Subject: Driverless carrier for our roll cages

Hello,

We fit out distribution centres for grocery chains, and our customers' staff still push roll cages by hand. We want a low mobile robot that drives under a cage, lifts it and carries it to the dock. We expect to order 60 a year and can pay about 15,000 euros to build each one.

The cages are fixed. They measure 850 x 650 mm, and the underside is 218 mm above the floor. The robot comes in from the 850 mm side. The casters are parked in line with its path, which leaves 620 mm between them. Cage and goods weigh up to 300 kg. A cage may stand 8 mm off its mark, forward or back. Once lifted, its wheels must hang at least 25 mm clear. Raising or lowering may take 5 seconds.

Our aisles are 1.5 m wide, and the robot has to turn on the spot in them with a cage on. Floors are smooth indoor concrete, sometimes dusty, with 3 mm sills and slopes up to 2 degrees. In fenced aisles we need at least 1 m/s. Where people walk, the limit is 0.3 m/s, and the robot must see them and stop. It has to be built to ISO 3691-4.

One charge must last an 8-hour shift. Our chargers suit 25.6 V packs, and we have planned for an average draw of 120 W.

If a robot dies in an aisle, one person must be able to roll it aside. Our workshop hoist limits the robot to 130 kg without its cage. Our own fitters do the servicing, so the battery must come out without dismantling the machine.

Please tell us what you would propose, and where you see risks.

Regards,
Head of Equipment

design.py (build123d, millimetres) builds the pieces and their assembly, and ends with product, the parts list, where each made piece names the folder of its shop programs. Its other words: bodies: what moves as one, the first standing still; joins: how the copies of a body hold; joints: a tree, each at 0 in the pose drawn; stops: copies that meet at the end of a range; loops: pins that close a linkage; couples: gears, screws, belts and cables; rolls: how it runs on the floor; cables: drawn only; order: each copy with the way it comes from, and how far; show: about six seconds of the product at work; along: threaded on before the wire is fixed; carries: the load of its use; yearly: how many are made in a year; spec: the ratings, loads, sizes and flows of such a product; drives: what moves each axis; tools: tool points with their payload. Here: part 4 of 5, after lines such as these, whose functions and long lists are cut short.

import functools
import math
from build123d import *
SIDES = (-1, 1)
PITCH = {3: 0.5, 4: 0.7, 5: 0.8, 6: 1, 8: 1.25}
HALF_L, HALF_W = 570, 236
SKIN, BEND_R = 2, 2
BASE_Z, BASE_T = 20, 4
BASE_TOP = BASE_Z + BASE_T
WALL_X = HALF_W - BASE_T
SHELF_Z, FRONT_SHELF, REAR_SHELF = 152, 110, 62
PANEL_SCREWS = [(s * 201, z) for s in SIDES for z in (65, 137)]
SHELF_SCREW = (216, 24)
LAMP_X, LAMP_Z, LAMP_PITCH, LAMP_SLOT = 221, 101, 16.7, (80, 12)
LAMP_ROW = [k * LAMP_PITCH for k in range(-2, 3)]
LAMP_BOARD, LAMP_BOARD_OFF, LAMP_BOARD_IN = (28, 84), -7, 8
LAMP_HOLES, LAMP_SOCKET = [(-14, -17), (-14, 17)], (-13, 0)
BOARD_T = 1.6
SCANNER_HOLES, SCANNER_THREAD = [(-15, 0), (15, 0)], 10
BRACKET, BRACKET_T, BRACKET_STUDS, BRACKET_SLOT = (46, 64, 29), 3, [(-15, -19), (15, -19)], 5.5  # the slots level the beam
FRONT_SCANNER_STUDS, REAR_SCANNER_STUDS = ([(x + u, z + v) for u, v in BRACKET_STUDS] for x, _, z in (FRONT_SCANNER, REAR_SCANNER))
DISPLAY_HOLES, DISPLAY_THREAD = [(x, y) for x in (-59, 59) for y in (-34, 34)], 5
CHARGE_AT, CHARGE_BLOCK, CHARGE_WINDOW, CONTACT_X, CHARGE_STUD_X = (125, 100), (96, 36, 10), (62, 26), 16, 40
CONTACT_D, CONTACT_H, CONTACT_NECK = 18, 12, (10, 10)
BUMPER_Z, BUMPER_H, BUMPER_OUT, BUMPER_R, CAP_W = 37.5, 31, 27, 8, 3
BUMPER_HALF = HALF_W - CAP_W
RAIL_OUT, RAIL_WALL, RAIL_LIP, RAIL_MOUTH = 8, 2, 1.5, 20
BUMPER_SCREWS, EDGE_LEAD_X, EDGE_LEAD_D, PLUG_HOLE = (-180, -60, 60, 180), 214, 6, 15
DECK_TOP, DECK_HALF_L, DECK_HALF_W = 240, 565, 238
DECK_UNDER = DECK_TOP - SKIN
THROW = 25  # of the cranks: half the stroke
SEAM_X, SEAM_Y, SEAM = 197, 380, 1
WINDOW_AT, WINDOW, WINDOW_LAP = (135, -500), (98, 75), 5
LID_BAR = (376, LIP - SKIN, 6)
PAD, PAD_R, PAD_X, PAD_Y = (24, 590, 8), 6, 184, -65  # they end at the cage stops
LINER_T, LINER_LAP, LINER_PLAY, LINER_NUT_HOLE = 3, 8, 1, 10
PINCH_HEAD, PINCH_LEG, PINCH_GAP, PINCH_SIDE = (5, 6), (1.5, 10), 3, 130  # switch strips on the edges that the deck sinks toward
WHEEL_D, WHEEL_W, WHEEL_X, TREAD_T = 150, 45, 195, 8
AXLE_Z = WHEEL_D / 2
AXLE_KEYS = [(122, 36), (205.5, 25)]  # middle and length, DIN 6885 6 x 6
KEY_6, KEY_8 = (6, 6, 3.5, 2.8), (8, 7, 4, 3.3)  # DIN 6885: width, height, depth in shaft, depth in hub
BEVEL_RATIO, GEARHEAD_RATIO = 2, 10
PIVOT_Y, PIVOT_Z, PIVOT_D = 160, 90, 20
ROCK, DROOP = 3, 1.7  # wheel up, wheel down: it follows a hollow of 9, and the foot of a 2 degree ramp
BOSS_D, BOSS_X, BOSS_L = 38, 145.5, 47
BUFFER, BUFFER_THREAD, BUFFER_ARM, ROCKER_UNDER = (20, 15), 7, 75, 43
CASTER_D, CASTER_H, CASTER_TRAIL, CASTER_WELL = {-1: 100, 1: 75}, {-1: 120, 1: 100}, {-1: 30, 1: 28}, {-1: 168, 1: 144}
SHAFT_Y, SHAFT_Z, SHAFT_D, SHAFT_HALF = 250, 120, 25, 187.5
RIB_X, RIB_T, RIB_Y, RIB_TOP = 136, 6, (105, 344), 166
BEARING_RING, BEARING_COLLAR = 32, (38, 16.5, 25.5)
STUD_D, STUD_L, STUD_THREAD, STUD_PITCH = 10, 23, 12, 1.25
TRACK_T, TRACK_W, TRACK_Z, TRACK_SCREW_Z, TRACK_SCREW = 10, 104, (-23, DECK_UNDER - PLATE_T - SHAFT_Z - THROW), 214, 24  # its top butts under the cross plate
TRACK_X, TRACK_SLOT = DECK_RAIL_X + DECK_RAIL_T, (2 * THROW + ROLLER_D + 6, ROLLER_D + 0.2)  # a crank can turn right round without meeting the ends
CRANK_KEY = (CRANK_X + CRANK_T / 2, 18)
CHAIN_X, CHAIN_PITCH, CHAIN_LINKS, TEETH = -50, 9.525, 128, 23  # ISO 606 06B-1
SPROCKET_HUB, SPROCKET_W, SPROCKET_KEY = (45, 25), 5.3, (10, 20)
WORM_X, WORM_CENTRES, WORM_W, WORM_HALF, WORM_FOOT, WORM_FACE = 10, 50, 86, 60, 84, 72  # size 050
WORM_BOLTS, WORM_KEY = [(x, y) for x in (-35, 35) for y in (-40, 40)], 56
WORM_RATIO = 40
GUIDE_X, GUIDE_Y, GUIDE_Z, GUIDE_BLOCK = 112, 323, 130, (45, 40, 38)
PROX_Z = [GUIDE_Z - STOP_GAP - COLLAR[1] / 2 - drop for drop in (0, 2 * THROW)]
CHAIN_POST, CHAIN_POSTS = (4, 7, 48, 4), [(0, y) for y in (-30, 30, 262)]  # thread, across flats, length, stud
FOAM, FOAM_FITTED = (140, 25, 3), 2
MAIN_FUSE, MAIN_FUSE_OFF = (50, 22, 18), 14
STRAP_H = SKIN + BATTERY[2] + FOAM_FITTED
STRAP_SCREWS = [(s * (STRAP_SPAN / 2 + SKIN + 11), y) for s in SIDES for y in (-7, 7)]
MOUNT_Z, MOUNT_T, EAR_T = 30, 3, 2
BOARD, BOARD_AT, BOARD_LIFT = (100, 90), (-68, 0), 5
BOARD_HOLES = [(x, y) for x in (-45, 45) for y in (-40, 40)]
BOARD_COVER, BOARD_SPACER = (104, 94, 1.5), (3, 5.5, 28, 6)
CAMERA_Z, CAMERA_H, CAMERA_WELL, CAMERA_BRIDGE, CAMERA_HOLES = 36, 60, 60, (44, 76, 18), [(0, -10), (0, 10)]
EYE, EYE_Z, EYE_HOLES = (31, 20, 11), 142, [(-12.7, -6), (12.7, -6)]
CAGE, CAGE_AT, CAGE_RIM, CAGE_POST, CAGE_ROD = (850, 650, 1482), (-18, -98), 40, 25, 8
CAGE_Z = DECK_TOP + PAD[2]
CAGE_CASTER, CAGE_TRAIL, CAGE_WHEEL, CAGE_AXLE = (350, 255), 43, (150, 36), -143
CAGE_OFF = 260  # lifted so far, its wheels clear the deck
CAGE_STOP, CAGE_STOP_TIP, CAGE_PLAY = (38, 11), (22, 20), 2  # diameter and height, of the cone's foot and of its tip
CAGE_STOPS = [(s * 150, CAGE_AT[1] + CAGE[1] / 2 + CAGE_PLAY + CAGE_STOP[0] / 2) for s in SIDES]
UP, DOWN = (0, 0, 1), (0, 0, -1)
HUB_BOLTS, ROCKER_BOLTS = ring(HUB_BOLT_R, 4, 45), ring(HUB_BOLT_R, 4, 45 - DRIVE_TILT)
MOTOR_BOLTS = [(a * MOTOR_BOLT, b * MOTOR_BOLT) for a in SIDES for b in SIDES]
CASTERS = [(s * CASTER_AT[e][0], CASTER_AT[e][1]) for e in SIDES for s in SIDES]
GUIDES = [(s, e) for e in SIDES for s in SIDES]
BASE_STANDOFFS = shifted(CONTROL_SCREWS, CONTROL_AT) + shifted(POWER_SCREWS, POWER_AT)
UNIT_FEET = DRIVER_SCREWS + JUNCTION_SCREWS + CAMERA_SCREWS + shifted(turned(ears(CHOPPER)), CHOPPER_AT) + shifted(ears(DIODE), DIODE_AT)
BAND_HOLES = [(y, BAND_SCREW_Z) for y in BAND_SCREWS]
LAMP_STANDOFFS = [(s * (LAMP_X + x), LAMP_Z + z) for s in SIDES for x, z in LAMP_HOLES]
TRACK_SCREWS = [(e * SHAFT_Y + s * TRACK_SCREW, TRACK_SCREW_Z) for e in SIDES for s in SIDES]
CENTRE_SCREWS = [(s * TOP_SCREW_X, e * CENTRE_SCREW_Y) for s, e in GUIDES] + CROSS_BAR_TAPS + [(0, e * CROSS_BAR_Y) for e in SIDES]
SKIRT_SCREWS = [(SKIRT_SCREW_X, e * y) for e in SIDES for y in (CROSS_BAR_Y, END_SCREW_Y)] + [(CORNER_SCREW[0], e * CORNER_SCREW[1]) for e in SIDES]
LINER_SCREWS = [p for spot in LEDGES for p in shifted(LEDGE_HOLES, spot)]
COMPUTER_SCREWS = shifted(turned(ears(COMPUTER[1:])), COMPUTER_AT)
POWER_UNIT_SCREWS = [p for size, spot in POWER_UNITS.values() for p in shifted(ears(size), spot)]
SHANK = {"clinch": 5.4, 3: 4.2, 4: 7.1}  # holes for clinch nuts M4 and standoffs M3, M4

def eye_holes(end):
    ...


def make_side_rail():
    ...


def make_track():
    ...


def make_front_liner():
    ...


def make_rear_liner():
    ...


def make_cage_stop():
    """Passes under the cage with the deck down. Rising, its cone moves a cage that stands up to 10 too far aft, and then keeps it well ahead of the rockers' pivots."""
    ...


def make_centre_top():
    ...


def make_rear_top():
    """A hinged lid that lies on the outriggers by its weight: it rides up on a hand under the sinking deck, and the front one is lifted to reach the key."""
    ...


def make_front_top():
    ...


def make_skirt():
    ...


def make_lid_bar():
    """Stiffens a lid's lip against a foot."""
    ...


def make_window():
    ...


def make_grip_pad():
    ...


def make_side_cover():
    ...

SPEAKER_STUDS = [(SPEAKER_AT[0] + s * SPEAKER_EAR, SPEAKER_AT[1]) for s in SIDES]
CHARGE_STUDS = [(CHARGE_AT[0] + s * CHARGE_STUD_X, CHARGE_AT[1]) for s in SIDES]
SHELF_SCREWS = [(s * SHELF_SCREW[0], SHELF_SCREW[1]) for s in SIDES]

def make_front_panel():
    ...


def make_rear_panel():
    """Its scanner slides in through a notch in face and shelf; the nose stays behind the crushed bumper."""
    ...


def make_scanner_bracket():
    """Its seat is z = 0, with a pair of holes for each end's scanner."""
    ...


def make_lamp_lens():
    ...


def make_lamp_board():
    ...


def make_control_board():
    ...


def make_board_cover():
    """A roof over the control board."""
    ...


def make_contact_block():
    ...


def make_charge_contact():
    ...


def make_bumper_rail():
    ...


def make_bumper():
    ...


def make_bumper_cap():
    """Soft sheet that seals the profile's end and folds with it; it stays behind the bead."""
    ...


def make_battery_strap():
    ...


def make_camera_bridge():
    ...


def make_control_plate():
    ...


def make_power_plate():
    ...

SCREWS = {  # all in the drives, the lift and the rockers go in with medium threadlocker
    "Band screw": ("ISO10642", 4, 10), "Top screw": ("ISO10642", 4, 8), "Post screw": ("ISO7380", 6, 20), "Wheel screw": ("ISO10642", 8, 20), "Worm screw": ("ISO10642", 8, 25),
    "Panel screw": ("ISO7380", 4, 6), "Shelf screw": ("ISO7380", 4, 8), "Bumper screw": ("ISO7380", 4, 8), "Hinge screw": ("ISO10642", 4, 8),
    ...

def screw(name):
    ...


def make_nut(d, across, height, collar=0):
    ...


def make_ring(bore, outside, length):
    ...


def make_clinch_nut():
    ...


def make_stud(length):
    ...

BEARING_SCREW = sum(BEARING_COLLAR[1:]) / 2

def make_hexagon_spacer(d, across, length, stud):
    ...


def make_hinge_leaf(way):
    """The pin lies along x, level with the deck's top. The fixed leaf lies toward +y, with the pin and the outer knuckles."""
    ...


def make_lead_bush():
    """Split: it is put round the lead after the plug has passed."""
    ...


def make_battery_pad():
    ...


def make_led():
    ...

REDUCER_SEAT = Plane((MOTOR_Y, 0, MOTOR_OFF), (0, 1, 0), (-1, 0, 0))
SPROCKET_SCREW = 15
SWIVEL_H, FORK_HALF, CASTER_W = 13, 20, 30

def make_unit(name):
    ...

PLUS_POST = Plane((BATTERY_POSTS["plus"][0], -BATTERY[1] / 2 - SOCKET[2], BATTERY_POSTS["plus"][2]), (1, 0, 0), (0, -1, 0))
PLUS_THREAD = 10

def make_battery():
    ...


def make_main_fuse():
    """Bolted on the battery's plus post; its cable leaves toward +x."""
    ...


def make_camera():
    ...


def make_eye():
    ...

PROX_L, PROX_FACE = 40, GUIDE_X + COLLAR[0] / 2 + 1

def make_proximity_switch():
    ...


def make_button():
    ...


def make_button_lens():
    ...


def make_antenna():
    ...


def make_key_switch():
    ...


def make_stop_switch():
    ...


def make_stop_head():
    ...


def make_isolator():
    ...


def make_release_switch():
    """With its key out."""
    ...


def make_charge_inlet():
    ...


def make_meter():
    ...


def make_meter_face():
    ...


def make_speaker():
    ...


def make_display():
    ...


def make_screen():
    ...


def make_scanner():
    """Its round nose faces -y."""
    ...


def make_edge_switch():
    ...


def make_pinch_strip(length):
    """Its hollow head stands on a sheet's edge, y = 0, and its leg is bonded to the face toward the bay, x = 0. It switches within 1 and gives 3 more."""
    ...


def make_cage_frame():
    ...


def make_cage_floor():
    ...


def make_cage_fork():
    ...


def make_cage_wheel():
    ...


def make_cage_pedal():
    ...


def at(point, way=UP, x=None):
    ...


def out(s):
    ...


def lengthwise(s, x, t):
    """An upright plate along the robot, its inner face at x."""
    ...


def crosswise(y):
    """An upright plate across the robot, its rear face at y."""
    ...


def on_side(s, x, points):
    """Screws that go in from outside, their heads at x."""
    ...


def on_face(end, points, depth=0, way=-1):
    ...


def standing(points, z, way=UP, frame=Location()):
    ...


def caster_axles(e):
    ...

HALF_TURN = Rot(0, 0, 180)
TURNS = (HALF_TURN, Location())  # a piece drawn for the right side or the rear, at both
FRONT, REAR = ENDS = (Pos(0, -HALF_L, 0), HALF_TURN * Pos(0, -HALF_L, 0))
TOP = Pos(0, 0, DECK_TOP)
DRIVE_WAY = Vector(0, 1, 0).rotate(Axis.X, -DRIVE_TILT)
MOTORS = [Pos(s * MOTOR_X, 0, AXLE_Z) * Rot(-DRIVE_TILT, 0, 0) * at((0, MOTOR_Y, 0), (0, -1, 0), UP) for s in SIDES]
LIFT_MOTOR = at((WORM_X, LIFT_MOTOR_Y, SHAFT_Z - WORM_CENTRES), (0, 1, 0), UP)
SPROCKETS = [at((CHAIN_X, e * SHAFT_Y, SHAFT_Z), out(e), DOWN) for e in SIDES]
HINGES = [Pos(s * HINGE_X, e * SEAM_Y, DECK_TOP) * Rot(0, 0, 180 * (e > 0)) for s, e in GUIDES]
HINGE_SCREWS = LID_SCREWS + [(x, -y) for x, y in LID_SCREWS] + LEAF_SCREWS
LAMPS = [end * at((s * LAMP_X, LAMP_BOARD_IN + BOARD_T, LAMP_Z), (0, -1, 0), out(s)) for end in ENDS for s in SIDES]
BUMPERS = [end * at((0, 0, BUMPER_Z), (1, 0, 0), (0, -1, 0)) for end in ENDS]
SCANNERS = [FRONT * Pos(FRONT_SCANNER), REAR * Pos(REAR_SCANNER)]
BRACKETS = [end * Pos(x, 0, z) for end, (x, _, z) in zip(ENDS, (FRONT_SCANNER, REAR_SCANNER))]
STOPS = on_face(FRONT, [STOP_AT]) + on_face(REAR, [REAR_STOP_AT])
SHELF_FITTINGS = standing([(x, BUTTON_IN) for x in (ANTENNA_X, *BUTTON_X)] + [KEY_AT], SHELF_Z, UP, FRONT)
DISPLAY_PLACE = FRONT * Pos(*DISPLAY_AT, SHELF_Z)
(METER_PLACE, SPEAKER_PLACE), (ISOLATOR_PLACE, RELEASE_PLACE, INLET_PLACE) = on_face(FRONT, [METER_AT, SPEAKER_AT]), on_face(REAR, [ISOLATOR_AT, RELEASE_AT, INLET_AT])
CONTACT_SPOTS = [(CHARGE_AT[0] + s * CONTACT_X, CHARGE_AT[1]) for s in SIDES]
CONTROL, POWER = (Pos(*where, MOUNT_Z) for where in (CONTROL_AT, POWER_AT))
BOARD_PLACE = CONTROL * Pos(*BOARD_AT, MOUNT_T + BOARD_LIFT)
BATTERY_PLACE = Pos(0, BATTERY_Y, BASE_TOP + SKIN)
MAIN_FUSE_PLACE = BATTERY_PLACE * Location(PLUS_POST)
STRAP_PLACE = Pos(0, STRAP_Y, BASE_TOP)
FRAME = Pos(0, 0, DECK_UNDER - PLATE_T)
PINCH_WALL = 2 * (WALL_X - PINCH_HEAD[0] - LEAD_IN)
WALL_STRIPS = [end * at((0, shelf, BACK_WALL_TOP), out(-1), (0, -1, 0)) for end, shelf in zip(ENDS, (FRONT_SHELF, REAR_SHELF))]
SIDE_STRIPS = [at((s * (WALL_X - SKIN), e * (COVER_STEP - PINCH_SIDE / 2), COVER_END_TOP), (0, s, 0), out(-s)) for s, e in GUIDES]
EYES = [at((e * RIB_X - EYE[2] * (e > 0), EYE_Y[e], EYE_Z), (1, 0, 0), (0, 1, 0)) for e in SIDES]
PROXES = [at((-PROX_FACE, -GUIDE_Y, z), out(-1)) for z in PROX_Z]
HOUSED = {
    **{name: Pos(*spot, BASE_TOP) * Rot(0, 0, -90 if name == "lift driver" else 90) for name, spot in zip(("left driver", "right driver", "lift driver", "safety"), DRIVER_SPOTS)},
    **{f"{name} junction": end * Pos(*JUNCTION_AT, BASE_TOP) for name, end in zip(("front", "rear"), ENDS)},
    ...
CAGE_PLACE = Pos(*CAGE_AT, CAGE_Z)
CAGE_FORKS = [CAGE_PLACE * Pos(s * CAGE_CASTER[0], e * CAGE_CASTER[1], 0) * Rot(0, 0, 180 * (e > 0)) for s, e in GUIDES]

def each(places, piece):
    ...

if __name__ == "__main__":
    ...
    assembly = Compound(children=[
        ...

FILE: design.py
        HALF_TURN * FRAME * make_front_liner(),  # Front liner-1
        FRAME * make_rear_liner(),  # Rear liner-1
        *each([p for turn in TURNS for p in standing(LINER_SCREWS, LINER_T, UP, turn * FRAME)], screw("Liner screw")),  # Liner screw
        *each([Pos(0, e * SHAFT_Y, SHAFT_Z + THROW) * lengthwise(s, TRACK_X, TRACK_T) for s, e in GUIDES], make_track()),  # Track
        *each([p for s in SIDES for p in on_side(s, TRACK_X + TRACK_T, TRACK_SCREWS)], screw("Track screw")),  # Track screw
        TOP * make_front_top(),  # Front top-1
        TOP * make_centre_top(),  # Centre top-1
        TOP * HALF_TURN * make_rear_top(),  # Rear top-1
        *each([end * Pos(0, 0, DECK_UNDER - LID_BAR[1] / 2) * crosswise(HALF_L - DECK_HALF_L + SKIN + BEND_R + LID_BAR[2]) for end in ENDS], make_lid_bar()),  # Lid bar
        *each(HINGES, make_hinge_leaf(1)),  # Fixed leaf
        *each(HINGES, make_hinge_leaf(-1)),  # Lid leaf
        *each(standing(HINGE_SCREWS, DECK_TOP), screw("Hinge screw")),  # Hinge screw
        *each(standing(HINGE_SCREWS, DECK_UNDER - SKIN, DOWN), make_nut(4, 7, 3.2)),  # Hinge nut
        *each([TOP * turn for turn in TURNS], make_skirt()),  # Skirt
        Pos(*WINDOW_AT, DECK_UNDER - SKIN) * make_window(),  # Window-1
        *each(standing([(s * PAD_X, PAD_Y) for s in SIDES], DECK_TOP), make_grip_pad()),  # Grip pad
        *each(standing(CAGE_STOPS, DECK_TOP), make_cage_stop()),  # Cage stop
        *each(standing(CAGE_STOPS, DECK_TOP + CAGE_STOP_TIP[1]), screw("Cage stop screw")),  # Cage stop screw
        *each(standing(CENTRE_SCREWS, DECK_TOP) + [p for turn in TURNS for p in standing(SKIRT_SCREWS, DECK_TOP, UP, turn)], screw("Top screw")),  # Top screw

        *each([turn * Pos(WALL_X, 0, 0) for turn in TURNS], make_side_cover()),  # Side cover
        *each([turn * lengthwise(1, WALL_X, BASE_T) for turn in TURNS], make_side_rail()),  # Side rail
        *each([p for turn in TURNS for p in standing([(SHELF_SCREW[0], e * (HALF_L - SHELF_SCREW[1])) for e in SIDES], SHELF_Z - 2 * SKIN, DOWN, turn)]
              + standing(COMPUTER_SCREWS, 0, DOWN, CONTROL) + standing(POWER_UNIT_SCREWS, 0, DOWN, POWER), make_clinch_nut()),  # Clinch nut
        *each([p for s in SIDES for p in on_side(s, HALF_W, BAND_HOLES)], screw("Band screw")),  # Band screw
        FRONT * make_front_panel(),  # Front panel-1
        REAR * make_rear_panel(),  # Rear panel-1
        *each([p for end in ENDS for p in on_face(end, PANEL_SCREWS)], screw("Panel screw")),  # Panel screw
        *each([p for end in ENDS for p in standing(SHELF_SCREWS, SHELF_Z, UP, end)], screw("Shelf screw")),  # Shelf screw
        *each(WALL_STRIPS, make_pinch_strip(PINCH_WALL)),  # Wall pinch strip
        *each(SIDE_STRIPS, make_pinch_strip(PINCH_SIDE)),  # Side pinch strip
        *each([p for end in ENDS for p in on_face(end, [(s * LAMP_X, LAMP_Z) for s in SIDES], 0, 1)], make_lamp_lens()),  # Lamp lens
        *each(LAMPS, make_lamp_board()),  # Lamp board
        *each([p for lamp in LAMPS for p in standing([(0, z) for z in LAMP_ROW], BOARD_T, UP, lamp)], make_led()),  # Lamp
        *each([p for end in ENDS for p in on_face(end, LAMP_STANDOFFS, SKIN, 1)], make_ring(3, SHANK[3], LAMP_BOARD_IN - SKIN)),  # Lamp standoff
        *each([p for lamp in LAMPS for p in standing(LAMP_HOLES, 0, DOWN, lamp)], screw("Lamp screw")),  # Lamp screw
        *each([p for end in ENDS for p in on_face(end, [(EDGE_LEAD_X, BUMPER_Z)], SKIN + BASE_T, 1)], make_lead_bush()),  # Lead grommet
        *each(BUMPERS, make_bumper_rail()),  # Bumper rail
        *each(BUMPERS, make_bumper()),  # Bumper
        *each(BUMPERS, make_edge_switch()),  # Edge switch
        *each([end * at((s * BUMPER_HALF, 0, BUMPER_Z), out(s), (0, -1, 0)) for end in ENDS for s in SIDES], make_bumper_cap()),  # Bumper cap
        *each([p for end in ENDS for p in on_face(end, [(x, BUMPER_Z) for x in BUMPER_SCREWS], -RAIL_WALL)], screw("Bumper screw")),  # Bumper screw

        SHELF_FITTINGS[0] * make_antenna(),  # Antenna-1
        *each(SHELF_FITTINGS[1:4], make_button()),  # Button
        SHELF_FITTINGS[1] * make_button_lens(),  # Amber lens-1
        SHELF_FITTINGS[2] * make_button_lens(),  # Orange lens-1
        SHELF_FITTINGS[3] * make_button_lens(),  # Green lens-1
        SHELF_FITTINGS[4] * make_key_switch(),  # Key switch-1
        RELEASE_PLACE * make_release_switch(),  # Release switch-1
        INLET_PLACE * make_charge_inlet(),  # Charge inlet-1
        *each([p * at((0, 0, -SKIN), DOWN, (1, 0, 0)) for p in (*SHELF_FITTINGS, RELEASE_PLACE)], make_nut(16, 19, 4)),  # Small panel nut
        *each(STOPS, make_stop_switch()),  # Stop switch
        *each(STOPS, make_stop_head()),  # Stop head
        *each([p * at((0, 0, -SKIN), DOWN, (0, 1, 0)) for p in (*STOPS, INLET_PLACE)] + [ISOLATOR_PLACE], make_nut(22, 27, 5)),  # Large panel nut
        ISOLATOR_PLACE * make_isolator(),  # Isolator-1
        METER_PLACE * make_meter(),  # Meter-1
        METER_PLACE * make_meter_face(),  # Meter face-1
        SPEAKER_PLACE * make_speaker(),  # Speaker-1
        DISPLAY_PLACE * make_display(),  # Display-1
        DISPLAY_PLACE * make_screen(),  # Screen-1
        *each(standing(DISPLAY_HOLES, -SKIN, DOWN, DISPLAY_PLACE), screw("Display screw")),  # Display screw
        *each(BRACKETS, make_scanner_bracket()),  # Scanner bracket
        *each(SCANNERS, make_scanner()),  # Scanner
        *each([p for scanner in SCANNERS for p in standing(SCANNER_HOLES, -BRACKET_T, DOWN, scanner)], screw("Scanner screw")),  # Scanner screw
        *each(on_face(FRONT, FRONT_SCANNER_STUDS + SPEAKER_STUDS, 0, 1) + on_face(REAR, REAR_SCANNER_STUDS, 0, 1), make_stud(10)),  # Short stud
        *each(on_face(REAR, CHARGE_STUDS, 0, 1), make_stud(18)),  # Long stud
        *each(on_face(FRONT, FRONT_SCANNER_STUDS, SKIN + BRACKET_T, 1) + on_face(FRONT, SPEAKER_STUDS, 2 * SKIN, 1) + on_face(REAR, REAR_SCANNER_STUDS, SKIN + BRACKET_T, 1)
              + on_face(REAR, CHARGE_STUDS, SKIN + CHARGE_BLOCK[2], 1), make_nut(4, 7, 3.2)),  # Stud nut
        *each(on_face(REAR, [CHARGE_AT], SKIN, 1), make_contact_block()),  # Contact block
        *each(on_face(REAR, CONTACT_SPOTS, SKIN - CONTACT_H, 1), make_charge_contact()),  # Charge contact
        *each(on_face(REAR, CONTACT_SPOTS, SKIN + CHARGE_BLOCK[2], 1), make_ring(6.4, 18, 1.6)),  # Contact washer
        *each(on_face(REAR, CONTACT_SPOTS, SKIN + CHARGE_BLOCK[2] + 1.6, 1), screw("Contact screw")),  # Contact screw

        BATTERY_PLACE * make_battery(),  # Battery-1
        MAIN_FUSE_PLACE * make_main_fuse(),  # Main fuse-1
        MAIN_FUSE_PLACE * Pos(0, 0, MAIN_FUSE[2]) * screw("Fuse screw"),  # Fuse screw-1
        STRAP_PLACE * make_battery_strap(),  # Battery strap-1
        STRAP_PLACE * Pos(0, 0, STRAP_H - FOAM[2]) * make_battery_pad(),  # Battery pad-1
        *each(standing(STRAP_SCREWS, SKIN, UP, STRAP_PLACE), screw("Strap screw")),  # Strap screw
        *each([HOUSED[f"{name} driver"] for name in ("left", "right", "lift")], make_unit("driver")),  # Servo driver
        HOUSED["safety"] * make_unit("safety"),  # Safety controller-1
        *each([HOUSED[f"{name} junction"] for name in ("front", "rear")], make_unit("junction")),  # Junction box
        Pos(0, 0, BASE_TOP) * make_camera_bridge(),  # Camera bridge-1
        Pos(0, 0, CAMERA_Z) * make_camera(),  # Floor camera-1
        *each(standing(CAMERA_HOLES, CAMERA_Z + CAMERA_H + SKIN), screw("Camera screw")),  # Camera screw
        *each(standing(UNIT_FEET, BASE_TOP + EAR_T), screw("Foot screw")),  # Foot screw
        CONTROL * make_control_plate(),  # Control plate-1
        POWER * make_power_plate(),  # Power plate-1
        *each(standing(BASE_STANDOFFS, MOUNT_Z + MOUNT_T), screw("Plate screw")),  # Plate screw
        HOUSED["computer"] * make_unit("computer"),  # Computer-1
        HOUSED["converter"] * make_unit("converter"),  # Converter-1
        HOUSED["terminals"] * make_unit("terminals"),  # Terminal block-1
        HOUSED["contactor"] * make_unit("contactor"),  # Contactor-1
        HOUSED["fuse"] * make_unit("fuse"),  # Fuse-1
        HOUSED["precharge"] * make_unit("precharge"),  # Precharge relay-1
        HOUSED["chopper"] * make_unit("chopper"),  # Brake chopper-1
        HOUSED["diode"] * make_unit("diode"),  # Charge diode-1
        *each(standing(COMPUTER_SCREWS, MOUNT_T + EAR_T, UP, CONTROL) + standing(POWER_UNIT_SCREWS, MOUNT_T + EAR_T, UP, POWER), screw("Unit screw")),  # Unit screw
        BOARD_PLACE * make_control_board(),  # Control board-1
        *each(standing(BOARD_HOLES, -MOUNT_T - BOARD_LIFT, UP, BOARD_PLACE), make_ring(3, SHANK[3], MOUNT_T + BOARD_LIFT)),  # Board standoff
        *each(standing(BOARD_HOLES, BOARD_T, UP, BOARD_PLACE), make_hexagon_spacer(*BOARD_SPACER)),  # Board spacer
        BOARD_PLACE * Pos(0, 0, BOARD_T + BOARD_SPACER[2]) * make_board_cover(),  # Board cover-1
        *each(standing(BOARD_HOLES, BOARD_T + BOARD_SPACER[2] + BOARD_COVER[2], UP, BOARD_PLACE), screw("Board screw")),  # Board screw
        *each(EYES, make_eye()),  # Cage sensor
        *each([at((e * (RIB_X - EYE[2]), y, z), out(-e)) for e in SIDES for y, z in eye_holes(e)], screw("Eye screw")),  # Eye screw
        *each(PROXES, make_proximity_switch()),  # Proximity switch
        *each(on_side(-1, RIB_X + RIB_T, [(-GUIDE_Y, z) for z in PROX_Z]), make_nut(8, 13, 4)),  # Switch nut

        CAGE_PLACE * make_cage_frame(),  # Cage frame-1
        CAGE_PLACE * make_cage_floor(),  # Cage floor-1
        *each(CAGE_FORKS, make_cage_fork()),  # Cage fork
        *each([fork * at((0, CAGE_TRAIL, CAGE_AXLE), out(1)) for fork in CAGE_FORKS], make_cage_wheel()),  # Cage wheel
        CAGE_PLACE * Pos(-CAGE_CASTER[0] - CAGE_WHEEL[1] / 2 - 12, 0, -92) * make_cage_pedal(),  # Cage pedal-1
    ])


def copies(name, *numbers):
    return [f"{name}-{n}" for n in numbers]


def first(name, count, after=0):
    return copies(name, *range(after + 1, after + count + 1))


def share(name, count, k):
    """The k-th lot of count copies, from 1."""
    return first(name, count, (k - 1) * count)


def thread(d, start, end, male=False, pitch=None):
    return {"male": male, "d": d, "pitch": pitch or PITCH[d], "from": list(start), "to": list(end)}


def threads_in(face, points, d, depth):
    return [thread(d, face.from_local_coords((*p, 0)), face.from_local_coords((*p, depth))) for p in points]


def spacer_threads(d, across, length, stud):
    return [thread(d, (0, 0, 0), (0, 0, -stud), True), thread(d, (0, 0, length), (0, 0, length - 2 * d))]


def made(name, material, finish, **more):
    return {name: {"folder": name.lower().replace(" ", "_"), "material": material, "finish": finish, **more}}


def bought(name, what, finish=None, grams=None, **more):
    return {name: {"bought": what, **({"finish": finish} if finish else {}), **({"grams": grams} if grams else {}), **more}}


def put(names, way=None, travel=None, **more):
    return {"put": [names] if isinstance(names, str) else names, **({"from": list(way), "travel": travel} if way else {}), **more}

def hinge(name, on, where, axis, **more):
    return {"name": name, "type": "hinge", "on": on, "moves": name, "at": list(where), "axis": list(axis), **more}


S235, S355, DC01, C45, FREE = "mild steel S235", "structural steel S355", "steel DC01", "steel C45", "free-cutting steel 11SMnPb30"
ALU, ALU_SHEET = "aluminium 6061-T6", "aluminium 5052-H32"
BLACK, LIME, ZINC, OXIDE = "#17181c paint", "#c4ee3a paint", "zinc steel", "blackened steel"
DRIVE_MOTOR = "brushless servo motor 24 V 400 W 3000 rpm 1.27 Nm, flange 60, with spring-applied brake 1.3 Nm and 2500-line encoder"
LIFT_SERVO = "brushless servo motor 24 V 200 W 3000 rpm 0.64 Nm, flange 60, with spring-applied brake and multi-turn absolute encoder"
DRIVE_REDUCER = "right-angle bevel planetary reducer 20:1, flange 60, hollow shaft 20, greased and lip-sealed"
LIFT_REDUCER = "worm reducer size 050 40:1 with planetary first stage 10:1, hollow shaft 25"
CASTER = {e: f"swivel castor {CASTER_D[e]} x {CASTER_W} polyurethane, {CASTER_H[e]} high, 1.5 kN" for e in SIDES}
FOLLOWER = "cam follower CF10-1, roller 26 x 12"
BUTTON, STOP = "illuminated push button 16 mm, 24 V", "emergency stop button 22 mm, short body, 3 NC, 24 V, turn to release"
SCREEN_UNIT, METER_UNIT, ROLL_CAGE = "touch display 4.3 inch, 24 V 5 W", "battery meter 24 V, snap-in", "roll cage 850 x 650 x 1700"
FLANGE_UNIT, HINGE = "two-bolt flange bearing unit UFL005, bore 25, self-aligning, sealed, with locking collar", "steel butt hinge 50 x 76 x 2"
PANEL_THREAD = {16: [thread(16, (0, 0, 0), (0, 0, -12), True, 1)], 22: [thread(22, (0, 0, 0), (0, 0, -14), True, 1)]}

PIECES = {}
for entry in (
    *[made(name, S235, BLACK) for name in ("Base plate", "Sill", "End frame", "Front rib", "Rear rib", "Pivot lug", "Lug web", "Bulkhead", "Rear bulkhead", "Caster pad",
                                           "Battery tray", "Cross plate", "Cross bar", "Liner ledge")],
    *[made(name, DC01, BLACK) for name in ("Front panel", "Rear panel", "Apron", "Harness fence")],
    *[made(name, ALU_SHEET, BLACK) for name in ("Side cover", "Side rail", "Front liner", "Rear liner")],
    *[made(name, DC01, LIME) for name in ("Front top", "Centre top", "Rear top", "Skirt")], made("Lid bar", S235, LIME),
    *[made(name, DC01, ZINC) for name in ("Scanner bracket", "Battery strap", "Camera bridge", "Cable comb")],
    *[made(name, S235, ZINC) for name in ("Rocker boss", "Rocker pad", "Keeper", "Rib tie")],
    made("Rocker plate", S355, ZINC), made("Deck rail", S355, BLACK), made("Outrigger", S355, BLACK),
    *[made(name, C45, OXIDE) for name in ("Pivot pin", "Axle", "Crank", "Rim")],
    *[made(name, FREE, OXIDE) for name in ("Hub", "Inner spacer", "Wheel spacer", "End washer", "Stop collar", "Rocker stop", "Cage stop")],
    *[made(name, "hardened shaft steel", "steel") for name in ("Front shaft", "Rear shaft", "Guide post")],
    made("Track", "wear steel 450 HB", OXIDE),
    *[made(name, ALU, "aluminium") for name in ("Guide block", "Gear foot")],
    *[made(name, ALU_SHEET, "aluminium") for name in ("Control plate", "Power plate", "Gear shim", "Wheel guard", "Board cover", "Chain tray", "Chain hood")],
    made("Tread", "TPU", "#7a3b1e plastic"),  # two-part polyurethane of 85 Shore A, cast on the blasted and primed rim
    made("Contact block", "acetal (POM)", "black plastic"), made("Charge contact", "brass C360", "brass"),
    made("Window", "acrylic", "#3c3e3a plastic"), made("Lamp lens", "acrylic", "#2f63ff plastic"), made("Grip pad", "rubber NBR", "black rubber"),
    made("Bumper rail", "aluminium 6063-T6", "#2a2b2f paint"), made("Bumper", "rubber EPDM", "black rubber"), made("Bumper cap", "rubber EPDM", "black rubber"),
    made("Control board", "FR4", "green plastic"), made("Lamp board", "FR4", "black plastic"),

    *[bought(name, f"{standard} M{d}x{length}", OXIDE if name in ("Band screw", "Panel screw", "Shelf screw") else None) for name, (standard, d, length) in SCREWS.items()],
    bought("Base standoff", "STANDOFF M4x10"), bought("Lamp standoff", "STANDOFF M3x6"), bought("Board standoff", "STANDOFF M3x8"), bought("Clinch nut", "CLINCH M4"),
    bought("Short stud", "STUD M4x10", BLACK), bought("Long stud", "STUD M4x18", BLACK), bought("Stud nut", "ISO4032 M4"), bought("Switch nut", "ISO4035 M8x1"),
    bought("Tie dowel", "ISO2338 6x10"), bought("Housing nut", "ISO7040 M8"), bought("Hinge nut", "ISO4032 M4"), bought("Follower nut", "ISO4032 M10x1.25"),
    bought("Rib pin", "ISO2338 6x10"), bought("Rocker stop nut", "ISO7040 M8"), bought("Tray nut", "CLINCH M4"),
    bought("Contact washer", "brass terminal washer 6.4 x 18 x 1.6", "brass", 3), bought("Lamp", "LED 5", "#cfe6ff plastic"),
    *[bought(f"Wheel bearing {which}", "BEARING 6004") for which in ("inner", "outer")],
    bought("Bearing housing", FLANGE_UNIT, "zinc", 150),
    bought("Shaft bearing inner", FLANGE_UNIT, "steel", 80, threads=[thread(6, (0, -BEARING_COLLAR[0] / 2, BEARING_SCREW), (0, -SHAFT_D / 2, BEARING_SCREW))]),
    bought("Fixed leaf", HINGE, ZINC, 38), bought("Lid leaf", HINGE, ZINC, 33),
    *[bought(name, f"hexagon spacer M{size[0]} x {size[2]}, male and female", finish, grams, threads=spacer_threads(*size)) for name, size, finish, grams in (
        ("Board spacer", BOARD_SPACER, "brass", 6), ("Tray spacer", CHAIN_POST, ZINC, 16))],
    bought("Pivot bush", "flanged bronze bush 20 x 26 x 20", "bronze", 40, material="sintered bronze"),
    bought("Guide bush", "flanged bronze bush 16 x 22 x 16", "bronze", 24, material="sintered bronze"),
    *[bought(f"{name} key", f"parallel key DIN 6885 A {key[0]} x {key[1]} x {length}", "steel", material=C45) for name, key, length in (
        ("Reducer", KEY_6, AXLE_KEYS[0][1]), ("Wheel", KEY_6, AXLE_KEYS[1][1]), ("Crank", KEY_6, CRANK_KEY[1]), ("Sprocket", KEY_8, SPROCKET_KEY[1]), ("Worm", KEY_8, WORM_KEY))],
    bought("Buffer", "rubber buffer 20 x 15 with female thread M6", "black rubber", 12, threads=[thread(6, (0, 0, 0), (0, 0, BUFFER_THREAD))]),
    bought("Comb grommet", "split rubber grommet 32 x 14 for three cables", "black rubber", 3, material="rubber EPDM"),
    bought("Battery pad", "self-adhesive foam tape 25 x 3", "black rubber", 1, material="foam"),
    bought("Lead grommet", "split rubber grommet 3 x 15 x 8", "black rubber", 2, material="rubber EPDM"),
    bought("Front caster plate", CASTER[-1], ZINC, 320), bought("Front caster fork", CASTER[-1], ZINC, 310), bought("Front caster wheel", CASTER[-1], "#7a3b1e plastic", 390),
    bought("Caster plate", CASTER[1], ZINC, 320), bought("Caster fork", CASTER[1], ZINC, 300), bought("Caster wheel", CASTER[1], "#7a3b1e plastic", 230),
    bought("Drive stator", DRIVE_MOTOR, "#202226 paint", 1000), bought("Drive rotor", DRIVE_MOTOR, "steel", 400),
    bought("Drive brake", DRIVE_MOTOR, "aluminium", 420), bought("Drive encoder", DRIVE_MOTOR, "#b3261e plastic", 70),
    bought("Lift stator", LIFT_SERVO, "#202226 paint", 700), bought("Lift rotor", LIFT_SERVO, "steel", 290),
    bought("Lift brake", LIFT_SERVO, "aluminium", 420), bought("Lift encoder", LIFT_SERVO, "#b3261e plastic", 70),
    bought("Reducer case", DRIVE_REDUCER, "aluminium", 1650, threads=threads_in(Plane.XY, HUB_BOLTS, 6, -14) + threads_in(REDUCER_SEAT, MOTOR_BOLTS, 5, 12)),
    bought("Reducer output", DRIVE_REDUCER, "steel", 520), bought("Reducer pinion", DRIVE_REDUCER, "steel", 340), bought("Reducer input", DRIVE_REDUCER, "steel", 80),
    bought("Worm case", LIFT_REDUCER, "#3f6ea8 paint", 2100, threads=threads_in(Plane.XY.offset(-WORM_FOOT), WORM_BOLTS, 8, 16)),
    bought("Worm wheel", LIFT_REDUCER, "bronze", 950), bought("Worm", LIFT_REDUCER, "steel", 600), bought("Gearhead input", LIFT_REDUCER, "steel", 80),
    bought("Gearhead case", LIFT_REDUCER, "aluminium", 650, threads=threads_in(Plane.XY, MOTOR_BOLTS, 5, 12)),
    bought("Follower stud", FOLLOWER, "steel", 28, threads=[thread(STUD_D, (0, 0, STUD_THREAD - STUD_L), (0, 0, -STUD_L), True, STUD_PITCH)]),
    bought("Roller", FOLLOWER, "steel", 26),
    bought("Sprocket", "sprocket 06B-1, 23 teeth, bore 25 with keyway", OXIDE, 290, threads=[thread(6, (0, -SPROCKET_HUB[0] / 2, SPROCKET_SCREW), (0, -SHAFT_D / 2, SPROCKET_SCREW))]),
    bought("Chain", f"lube-free roller chain 06B-1, {CHAIN_LINKS} links long with its two M6 turnbuckles and their lock nuts", "steel", 520),

    bought("Battery", "lithium iron phosphate battery 25.6 V 40 Ah, 100 A, with protection board (BMS), thermistor and carrying strap", "#2b4f8f plastic", 9500,
           threads=threads_in(PLUS_POST, [(0, 0)], 6, -PLUS_THREAD)),
    bought("Servo driver", "servo driver 24 V 20 A, 60 A peak, CAN, safe torque off, separate logic supply, brake output with release input, encoder and Hall signals looped through", "#30343a paint", 380),
    bought("Safety controller", "two-channel safety controller 24 V 3 W, PL d, with speed monitor for two axes, two OSSD input pairs and field-select outputs", "#e8c21c plastic", 300),
    bought("Computer", "fanless navigation computer 24 V 20 W with wireless unit", "aluminium", 750),
    bought("Converter", "DC converter 18-36 V to 24 V 4 A, current-limited, with remote on/off", "aluminium", 190),
    bought("Terminal block", "distribution block, two poles, 100 A, with four 30 A fuses", "grey plastic", 160),
    bought("Contactor", "DC contactor 100 A with mirror contact, coil 24 V 3 W", "black plastic", 190),
    bought("Main fuse", "battery terminal fuse 80 A 58 V in its insulated holder", "#c3182d plastic", 60),
    bought("Fuse", "fuse block with 100 A through bar and four blade fuses, 30, 5, 5 and 3 A, 32 V", "black plastic", 80),
    bought("Precharge relay", "precharge relay 24 V with resistor 10 ohm", "grey plastic", 50),
    bought("Brake chopper", "brake chopper 30 V 30 A with its resistor 1 ohm and thermal cut-out", "aluminium", 180),
    bought("Charge diode", "ideal diode module with two inputs, 40 A 60 V", "aluminium", 60),
    bought("Charge inlet", "charging socket, two poles, 25 A 48 V, M22, with cap", "black plastic", 30, threads=PANEL_THREAD[22]),
    bought("Release switch", "key switch 16 mm, hold to run with spring return, 24 V 3 A, 1 NO and 1 NC", "nickel", 28, threads=PANEL_THREAD[16]),
    bought("Junction box", "passive junction box, 20 keyed sockets, 24 V 4 A", "grey plastic", 150),
    bought("Floor camera", "floor-texture camera with ring light and gyro, USB 5 V 3 W", "black plastic", 160, threads=threads_in(Plane.XY.offset(CAMERA_H), CAMERA_HOLES, 3, -6)),
    bought("Scanner", "safety laser scanner 80 x 80 x 86, IEC 61496 type 3, PL d, 270 deg, protective field 3 m, 80 ms, 24 V 6 W, with OSSD pair and field-select inputs", "#26272b plastic", 600,
           threads=threads_in(Plane.XY, SCANNER_HOLES, 5, SCANNER_THREAD)),
    bought("Cage sensor", "photoelectric sensor 24 V, small spot, with background suppression", "black plastic", 20),
    bought("Proximity switch", "inductive proximity switch M8, 24 V", "nickel", 18, threads=[thread(8, (0, 0, 0), (0, 0, PROX_L), True, 1)]),
    bought("Edge switch", "safety-edge switch strip 14 x 4, 24 V, four-wire", "#e8c21c plastic", 45),
    *[bought(f"{name} pinch strip", f"miniature safety-edge switch strip 5 x 6, {length:g} long, 24 V, four-wire, self-adhesive", "black rubber", grams, material="rubber EPDM")
      for name, length, grams in (("Wall", PINCH_WALL, 25), ("Side", PINCH_SIDE, 8))],
    bought("Antenna", "panel antenna 2.4 and 5 GHz, M16", "#26272b plastic", 20, threads=PANEL_THREAD[16]),
    bought("Button", BUTTON, "black plastic", 12, threads=PANEL_THREAD[16]), bought("Amber lens", BUTTON, "#f2ee7a plastic", 1),
    bought("Orange lens", BUTTON, "#ffb070 plastic", 1), bought("Green lens", BUTTON, "#e2ffe8 plastic", 1),
    bought("Key switch", "key switch 16 mm, 24 V, three positions, three poles, with its key", "nickel", 35, threads=PANEL_THREAD[16]),
    bought("Stop switch", STOP, "black plastic", 35, threads=PANEL_THREAD[22]), bought("Stop head", STOP, "#c3182d plastic", 8),
    bought("Isolator", "battery isolator switch 100 A 48 V", "#c3182d plastic", 130, threads=[thread(22, (0, 0, -SKIN), (0, 0, 8), True, 1)]),
    bought("Small panel nut", "panel nut M16 x 1", "nickel", 3, threads=[thread(16, (0, 0, 0), (0, 0, 4), pitch=1)]),
    bought("Large panel nut", "panel nut M22 x 1", "black plastic", 3, threads=[thread(22, (0, 0, 0), (0, 0, 5), pitch=1)]),
    bought("Meter", METER_UNIT, "black plastic", 10, material="ABS"), bought("Meter face", METER_UNIT, "#8fb6d6 plastic", 1),
    bought("Speaker", "flat speaker 8 ohm 3 W with grille", "#1b1c20 plastic", 55),
    bought("Display", SCREEN_UNIT, "black plastic", 230, threads=threads_in(Plane.XY, DISPLAY_HOLES, 3, DISPLAY_THREAD)), bought("Screen", SCREEN_UNIT, "#4a4ab4 plastic", 20),

    bought("Cage frame", ROLL_CAGE, "#a9a490 paint", 24000, prop=True), bought("Cage floor", ROLL_CAGE, "black plastic", 4500, prop=True),
    bought("Cage fork", ROLL_CAGE, ZINC, 900, prop=True), bought("Cage wheel", ROLL_CAGE, "black rubber", 800, prop=True), bought("Cage pedal", ROLL_CAGE, "#b5ad72 paint", 150, prop=True),
):
    PIECES |= entry

HANDS = [(1, -1, "left"), (2, 1, "right")]
CORNERS = [(k + 1, s, e) for k, (s, e) in enumerate(GUIDES)]
SHAFTS = [(1, -1, "front shaft"), (2, 1, "rear shaft")]
LIDS = [(1, -1, "front"), (2, 1, "rear")]
CAGE_COPIES = ["Cage frame-1", "Cage floor-1", "Cage pedal-1", *first("Cage fork", 4), *first("Cage wheel", 4)]
TOP_SCREWS = len(CENTRE_SCREWS) + 2 * len(SKIRT_SCREWS)


def one(k, *names):
    return [f"{name}-{k}" for name in names]


def caster(k, *parts):
    """Copies of the k-th caster's parts."""
    return [f"Front caster {part}-{k}" if k < 3 else f"Caster {part}-{k - 2}" for part in parts]


BODIES = {"chassis": ["Base plate-1"]}
JOINTS, JOINS, COUPLES, LOOPS, STOPS_AT = [], [], [], [], []
for k, s, hand in HANDS:
    BODIES[f"{hand} rocker"] = (one(k, "Rocker plate", "Rocker boss", "Rocker pad", "Hub", "Reducer case", "Drive stator", "Drive brake", "Drive encoder")
                                + share("Pivot bush", 2, k) + share("Wheel bearing outer", 2, k) + share("Hub screw", 4, k) + share("Motor screw", 4, k)
                                + caster(k + 2, "plate") + share("Caster screw", 4, k + 2))
    BODIES[f"{hand} wheel"] = (one(k, "Rim", "Tread", "Axle", "Reducer key", "Wheel key", "Inner spacer", "Wheel spacer", "End washer", "Wheel screw", "Reducer output")
                               + share("Wheel bearing inner", 2, k))
    BODIES |= {f"{hand} pinion": one(k, "Reducer pinion"), f"{hand} rotor": one(k, "Drive rotor", "Reducer input")}
    JOINTS += [hinge(f"{hand} rocker", "chassis", (s * (BOSS_X + BOSS_L / 2), PIVOT_Y, PIVOT_Z), out(1), range=[-ROCK, DROOP], holds_by="load"),
               hinge(f"{hand} wheel", f"{hand} rocker", (s * WHEEL_X, 0, AXLE_Z), out(1)),
               *[hinge(f"{hand} {name}", f"{hand} rocker", MOTORS[k - 1].position, DRIVE_WAY) for name in ("pinion", "rotor")]]
    STOPS_AT += [{"joint": f"{hand} rocker", "at": angle, "between": one(k, "Rocker plate", stop)} for angle, stop in ((-ROCK, "Buffer"), (DROOP, "Rocker stop"))]
    COUPLES += [{"follows": f"{hand} pinion", "drive": f"{hand} wheel", "ratio": s * BEVEL_RATIO, "between": one(k, "Reducer pinion", "Reducer output"), "unit": True},
                {"follows": f"{hand} rotor", "drive": f"{hand} pinion", "ratio": GEARHEAD_RATIO, "between": one(k, "Reducer input", "Reducer pinion"), "unit": True}]
    JOINS += [[*one(k, name, "Rocker plate"), "weld"] for name in ("Rocker boss", "Rocker pad")]  # MAG fillets
    JOINS += [[bush, f"Rocker boss-{k}", "press"] for bush in share("Pivot bush", 2, k)]
    JOINS += [[race, f"Axle-{k}", "press"] for race in share("Wheel bearing inner", 2, k)]  # k5, and clamped endwise by the wheel screw
    JOINS += [[*one(k, "Tread", "Rim"), "overmould"], [*one(k, "Bumper", "Bumper rail"), "snap"], [f"Grip pad-{k}", "Centre top-1", "glue"]]
    JOINS += [[cap, f"Bumper-{k}", "glue"] for cap in share("Bumper cap", 2, k)]
    JOINS += [[pin, f"{rib_name}-{k}", "press"] for pin, rib_name in zip(share("Tie dowel", 4, k), ("Front rib", "Front rib", "Rear rib", "Rear rib"))]
    JOINS += [[pin, f"Rib tie-{k}", "press"] for pin in share("Tie dowel", 4, k)]
    JOINS += [[f"{name}-{k}", "Base plate-1", "weld"] for name in ("End frame", "Front rib", "Rear rib", "Pivot lug", "Harness fence")]  # MAG fillets, the frames from inside only
    JOINS += [[web, plate, "weld"] for web in copies("Lug web", k, k + 2) for plate in ("Base plate-1", *one(k, "Rear rib", "Pivot lug"))]
    JOINS += [[f"Caster pad-{k}", wall, "weld"] for wall in ("Bulkhead-1", f"Front rib-{k}")] + [[f"Front rib-{k}", "Bulkhead-1", "weld"], [f"Rear rib-{k}", "Rear bulkhead-1", "weld"]]
    JOINS += [[f"Deck rail-{k}", plate, "weld"] for plate in ("Cross plate-1", "Cross plate-2", "Cross bar-1")]  # from inside only where the tracks seat
    JOINS += [[nut, f"Side cover-{k}", "press"] for nut in share("Clinch nut", 2, k)]
    JOINS += [[post, f"End frame-{k}", "press"] for post in share("Lamp standoff", 4, k) + one(k, "Lead grommet")]
for k, e, name in SHAFTS:
    BODIES[name] = [f"{name.capitalize()}-1", *one(k, "Sprocket", "Sprocket key", "Sprocket screw"), *["Worm wheel-1", "Worm key-1"] * (e < 0),
                    *[c for piece in ("Crank", "Crank key", "Crank screw", "Bearing screw", "Follower stud", "Follower nut", "Shaft bearing inner") for c in share(piece, 2, k)]]
BODIES |= {"worm": ["Worm-1"], "lift rotor": ["Lift rotor-1", "Gearhead input-1"], "cage": CAGE_COPIES,
           "deck": ["Centre top-1", "Cross bar-1", "Front liner-1", "Rear liner-1", *share("Hinge screw", 12, 2), *share("Hinge nut", 12, 2), *[c for piece, count in (
               ("Deck rail", 2), ("Cross plate", 2), ("Skirt", 2), ("Apron", 2), ("Grip pad", 2), ("Liner ledge", 4), ("Track", 4), ("Track screw", 8), ("Guide post", 4), ("Stop collar", 8),
               ("Outrigger", 4), ("Fixed leaf", 4), ("Collar screw", 4), ("Post screw", 4), ("Top screw", TOP_SCREWS),
               ("Liner screw", 8), ("Cage stop", 2), ("Cage stop screw", 2)) for c in first(piece, count)]]}
JOINTS += [{**hinge("lift", "chassis", (0, -SHAFT_Y, SHAFT_Z), out(1), range=[-180, 0]), "moves": "front shaft"},
           hinge("rear shaft", "chassis", (0, SHAFT_Y, SHAFT_Z), out(1)),
           *[hinge(name, "chassis", LIFT_MOTOR.position, (0, 1, 0)) for name in ("worm", "lift rotor")],
           {"name": "deck", "type": "slide", "on": "chassis", "moves": "deck", "at": [0, 0, GUIDE_Z], "axis": UP, "range": [-2 * THROW, 0]},
           {"name": "cage", "type": "slide", "on": "deck", "moves": "cage", "at": [*CAGE_AT, CAGE_Z], "axis": UP, "range": [0, CAGE_OFF], "loose": True}]
LID_RESTS = {-1: ("Grip pad-1", PAD[2], PAD[1] / 2 - PAD_Y), 1: ("Cage stop-1", CAGE_STOP_TIP[1], CAGE_STOPS[0][1] + CAGE_STOP_TIP[0] / 2)}  # what an open lid lies back on
for k, e, end in LIDS:
    name, top = f"{end} lid", f"{end.capitalize()} top-1"
    rest, high, edge = LID_RESTS[e]
    opened = round(180 - math.degrees(math.atan(high / (SEAM_Y - edge))), 1)
    BODIES[name] = [top, f"Lid bar-{k}", *["Window-1"] * (e < 0), *share("Lid leaf", 2, k), *share("Hinge screw", 6, k), *share("Hinge nut", 6, k)]
    JOINTS.append(hinge(name, "deck", (0, e * SEAM_Y, DECK_TOP), out(e), range=[0, opened], holds_by="hand"))
    STOPS_AT += [{"joint": name, "at": 0, "between": [top, f"Outrigger-{2 * k}"]}, {"joint": name, "at": opened, "between": [top, rest]}]
    JOINS += [[f"Lid bar-{k}", top, "weld"], *[[f"Apron-{k}", arm, "weld"] for arm in share("Outrigger", 2, k) + first("Deck rail", 2)]]  # TIG stitches
    JOINS += [[f"Wall pinch strip-{k}", f"{end.capitalize()} panel-1", "glue"]]
COUPLES += [{"follows": "rear shaft", "drive": "lift", "between": ["Sprocket-2", "Sprocket-1"], "belt": "Chain-1", "ratio": 1},
            {"follows": "worm", "drive": "lift", "ratio": WORM_RATIO, "between": ["Worm-1", "Worm wheel-1"], "unit": True},
            {"follows": "lift rotor", "drive": "worm", "ratio": GEARHEAD_RATIO, "between": ["Gearhead input-1", "Worm-1"], "unit": True}]
for k, s, e in CORNERS:
    x, y = CASTERS[k - 1]
    shaft, pin = SHAFTS[e > 0][2], [s * (TRACK_X + TRACK_T / 2), e * SHAFT_Y, SHAFT_Z + THROW]
    BODIES |= {f"swivel {k}": caster(k, "fork"), f"caster {k}": caster(k, "wheel"), f"roller {k}": one(k, "Roller")}
    JOINTS += [hinge(f"swivel {k}", f"{HANDS[s > 0][2]} rocker" if e > 0 else "chassis", (x, y, CASTER_H[e] - SWIVEL_H), UP),
               hinge(f"caster {k}", f"swivel {k}", caster_axles(e)[s > 0].position, out(1)),
               hinge(f"roller {k}", shaft, pin, out(1))]
    LOOPS.append({"type": "slot", "between": ["deck", f"roller {k}"], "at": pin, "axis": out(1), "along": [0, 1, 0]})
    JOINS += [[*one(k, "Guide bush", "Guide block"), "press"],
              [f"Outrigger-{k}", f"Deck rail-{1 + (s > 0)}", "weld"], [f"Outrigger-{k}", f"Cross plate-{1 + (e > 0)}", "weld"],  # MAG, from below only: the lid lies on top
              [f"Sill-{k}", "Base plate-1", "weld"], [f"Sill-{k}", f"End frame-{1 + (e > 0)}", "weld"],  # stitched from inside
              [f"Liner ledge-{k}", f"Deck rail-{1 + (s > 0)}", "weld"],  # from below
              *[[pin, f"{'Rear' if e > 0 else 'Front'} rib-{1 + (s > 0)}", "press"] for pin in share("Rib pin", 3, k)],
              [f"Side pinch strip-{k}", f"Side cover-{1 + (s > 0)}", "glue"],
              [f"Lamp lens-{k}", "Rear panel-1" if e > 0 else "Front panel-1", "glue"], *[[lamp, f"Lamp board-{k}", "solder"] for lamp in share("Lamp", 5, k)]]
JOINS += [["Battery pad-1", "Battery strap-1", "glue"],
          *[[nut, "Control plate-1", "press"] for nut in first("Clinch nut", 2, 4)], *[[nut, "Power plate-1", "press"] for nut in first("Clinch nut", len(POWER_UNIT_SCREWS), 6)],
          ["Chain hood-1", "Chain hood-2", "weld"],  # TIG stitches
          *[[nut, "Chain tray-1", "press"] for nut in first("Tray nut", 4)], ["Bulkhead-1", "Base plate-1", "weld"],
          ["Rear bulkhead-1", "Base plate-1", "weld"], ["Battery tray-1", "Base plate-1", "weld"], ["Window-1", "Front top-1", "glue"], ["Meter-1", "Front panel-1", "snap"],
          *[[post, "Base plate-1", "press"] for post in first("Base standoff", 8)], *[[post, "Control plate-1", "press"] for post in first("Board standoff", 4)],
          *[[stud, "Front panel-1", "press"] for stud in first("Short stud", 4)], *[[stud, "Rear panel-1", "press"] for stud in first("Short stud", 2, 4) + first("Long stud", 2)]]


# Order of assembly. Clinch nuts, studs and standoffs are listed where they are first needed; they are pressed in before their sheets are coated

def group(name, steps, way, travel):
    return [{"group": name, "steps": steps}, put("@" + name, way, travel)]


def lying(e):
    return (0, e, 0)


def motor_steps(kind, k, lot, way):
    return [put(one(k, *[f"{kind} {part}" for part in ("stator", "rotor", "brake", "encoder")]), way, 40), put(share("Motor screw", 4, lot), way, 160)]


def caster_steps(k):
    return [put(caster(k, "plate", "fork", "wheel"), DOWN, 130), put(share("Caster screw", 4, k), DOWN, 20)]


def rocker_steps(k, s, hand):
    inward, outward = out(-s), out(s)
    rings = [one(n, "Wheel bearing outer", "Wheel bearing inner") for n in (2 * k - 1, 2 * k)]
    spindle = [put(f"Axle-{k}"), put(rings[0], outward, 70), put(f"Inner spacer-{k}", outward, 60), put(f"Hub-{k}", outward, 70), put(rings[1], outward, 50),
               put(f"Reducer key-{k}", lying(1), 10)]
    steps = [put(f"Rocker plate-{k}"), put(f"Rocker boss-{k}", outward, 30), put(f"Rocker pad-{k}", DOWN, 20), put(f"Pivot bush-{2 * k - 1}", inward, 25), put(f"Pivot bush-{2 * k}", outward, 25),
             put(one(k, "Reducer case", "Reducer output", "Reducer pinion", "Reducer input"), inward, 20), *group(f"{hand} spindle", spindle, outward, 70), put(share("Hub screw", 4, k), outward, 35),
             put(f"Wheel spacer-{k}", outward, 35), put(f"Wheel key-{k}", lying(1), 10), *group(f"{hand} tyre", [put(f"Rim-{k}"), put(f"Tread-{k}", in_place="poured")], outward, 50),
             put(f"End washer-{k}", outward, 10), put(f"Wheel screw-{k}", outward, 25), *motor_steps("Drive", k, k, DRIVE_WAY), *caster_steps(k + 2)]
    return [*group(f"{hand} drive", steps, UP, 180), put(f"Pivot pin-{k}", outward, 80), put(f"Keeper-{k}", UP, 30), put(share("Keeper screw", 2, k), outward, 15),
            put(f"Rocker stop-{k}", UP, 20), put(f"Rocker stop screw-{k}", outward, 45), put(f"Rocker stop nut-{k}", inward, 20)]


def tie_steps(k, s, hand):
    steps = [put(f"Cable comb-{k}"), put(f"Comb grommet-{k}", lying(-s), 10), put(f"Rib tie-{k}", out(s), 10), put(share("Comb screw", 2, k), out(-s), 10)]
    return [*group(f"{hand} tie", steps, UP, 60), put(share("Tie dowel", 4, k), out(s), 15), put(share("Tie screw", 6, k), out(s), 15)]


def guide_steps(k, s, e):
    steps = [put(f"Guide block-{k}"), put(f"Guide bush-{k}", UP, 25), put(f"Guide post-{k}", UP, 60),
             put(f"Stop collar-{k}", DOWN, 10), put(f"Collar screw-{k}", DOWN, 20)]
    return [*group(f"guide {k}", steps, UP, 80), put(share("Rib pin", 3, k), out(s), 15), put(share("Guide screw", 4, k), out(s), 20)]


def shaft_steps(k, e, name):
    """The bearing units slide on the shaft, whatever the width between the ribs. They are bolted on as they lie on their pins, and their collars are locked last."""
    steps = [put(f"{name.capitalize()}-1")]
    if e < 0:
        gearing = [put(["Worm case-1", "Worm wheel-1", "Worm-1", "Gearhead case-1", "Gearhead input-1"]), put("Gear foot-1", DOWN, 20), put(first("Worm screw", 4), DOWN, 30),
                   *motor_steps("Lift", 1, 3, lying(-1))]
        steps += [put("Worm key-1", DOWN, 10), *group("lift gearmotor", gearing, out(1), 240)]
    steps += [put(f"Sprocket key-{k}", DOWN, 10), put(f"Sprocket-{k}", out(-1), 180), put(f"Sprocket screw-{k}", (SPROCKETS[k - 1].y_axis.direction * -1), 15)]
    for n, s, _ in CORNERS[2 * k - 2:2 * k]:
        steps += [put(one(n, "Bearing housing", "Shaft bearing inner"), out(s), 90), put(f"Crank key-{n}", DOWN, 10), put(f"Crank-{n}", out(s), 30),
                  put(f"Crank screw-{n}", lying(-s), 15), put(one(n, "Follower stud", "Roller"), out(s), 30), put(f"Follower nut-{n}", out(-s), 12)]
    bolts = [step for n, s, _ in CORNERS[2 * k - 2:2 * k] for step in (put(share("Housing screw", 2, n), out(-s), 30), put(share("Housing nut", 2, n), out(s), 14))]
    return [*group(name + " set", steps, UP, 160), *bolts, put(share("Bearing screw", 2, k), UP, 10)]


def panel_steps(k, e):
    inward, outward = lying(-e), lying(e)
    steps = [put("Rear panel-1" if e > 0 else "Front panel-1"), put(first("Short stud", 2, 4) + first("Long stud", 2) if e > 0 else first("Short stud", 4), outward, 20),
             put(share("Lamp lens", 2, k), inward, 10), put(one(k, "Stop switch", "Stop head"), outward, 40), put(f"Large panel nut-{k}", inward, 40),
             put(f"Wall pinch strip-{k}", UP, 15)]
    if e < 0:
        steps += [put("Speaker-1", inward, 12), put(copies("Stud nut", 3, 4), inward, 10), put(["Meter-1", "Meter face-1"], outward, 15), put(["Display-1", "Screen-1"], UP, 30),
                  put(first("Display screw", 4), DOWN, 10), put(["Antenna-1", "Key switch-1"], UP, 30),
                  *[put([f"Button-{n + 1}", f"{colour} lens-1"], UP, 30) for n, colour in enumerate(("Amber", "Orange", "Green"))], put(first("Small panel nut", 5), DOWN, 26)]
    else:
        contacts = [put("Contact block-1"), put(first("Charge contact", 2), outward, 12), put(first("Contact washer", 2), inward, 5), put(first("Contact screw", 2), inward, 15)]
        steps += [put("Isolator-1", inward, 30), put("Large panel nut-4", outward, 30), *group("contacts", contacts, inward, 20), put(copies("Stud nut", 7, 8), inward, 10),
                  put(["Release switch-1", "Charge inlet-1"], outward, 40), put(["Small panel nut-6", "Large panel nut-3"], inward, 40)]
    steps += [put(f"Scanner-{k}", outward if e > 0 else DOWN, 80), put(f"Scanner bracket-{k}", inward, 12), put(share("Scanner screw", 2, k), DOWN, 15),
              put(first("Stud nut", 2, 4 * (e > 0)), inward, 10)]
    # The strip is drawn into its chamber on the bench, its lead out through the hole by that end, and then gets its plug
    edge = [put(f"Bumper-{k}"), put(f"Edge switch-{k}", out(-e), 480), *[put(cap, out(-e * s), 10) for cap, s in zip(share("Bumper cap", 2, k), SIDES)]]
    return [{"group": f"panel {k}", "steps": steps}, put(f"@panel {k}", path=[[0, 6 * e, 0], [0, 0, 15], [0, 130 * e, 0]]),
            put(share("Panel screw", 4, k), outward, 10), put(share("Shelf screw", 2, k), UP, 10), put(f"Bumper rail-{k}", outward, 10),
            put(share("Bumper screw", 4, k), outward, 15), *group(f"edge {k}", edge, outward, 20), put(f"Lead grommet-{k}", inward, 10)]
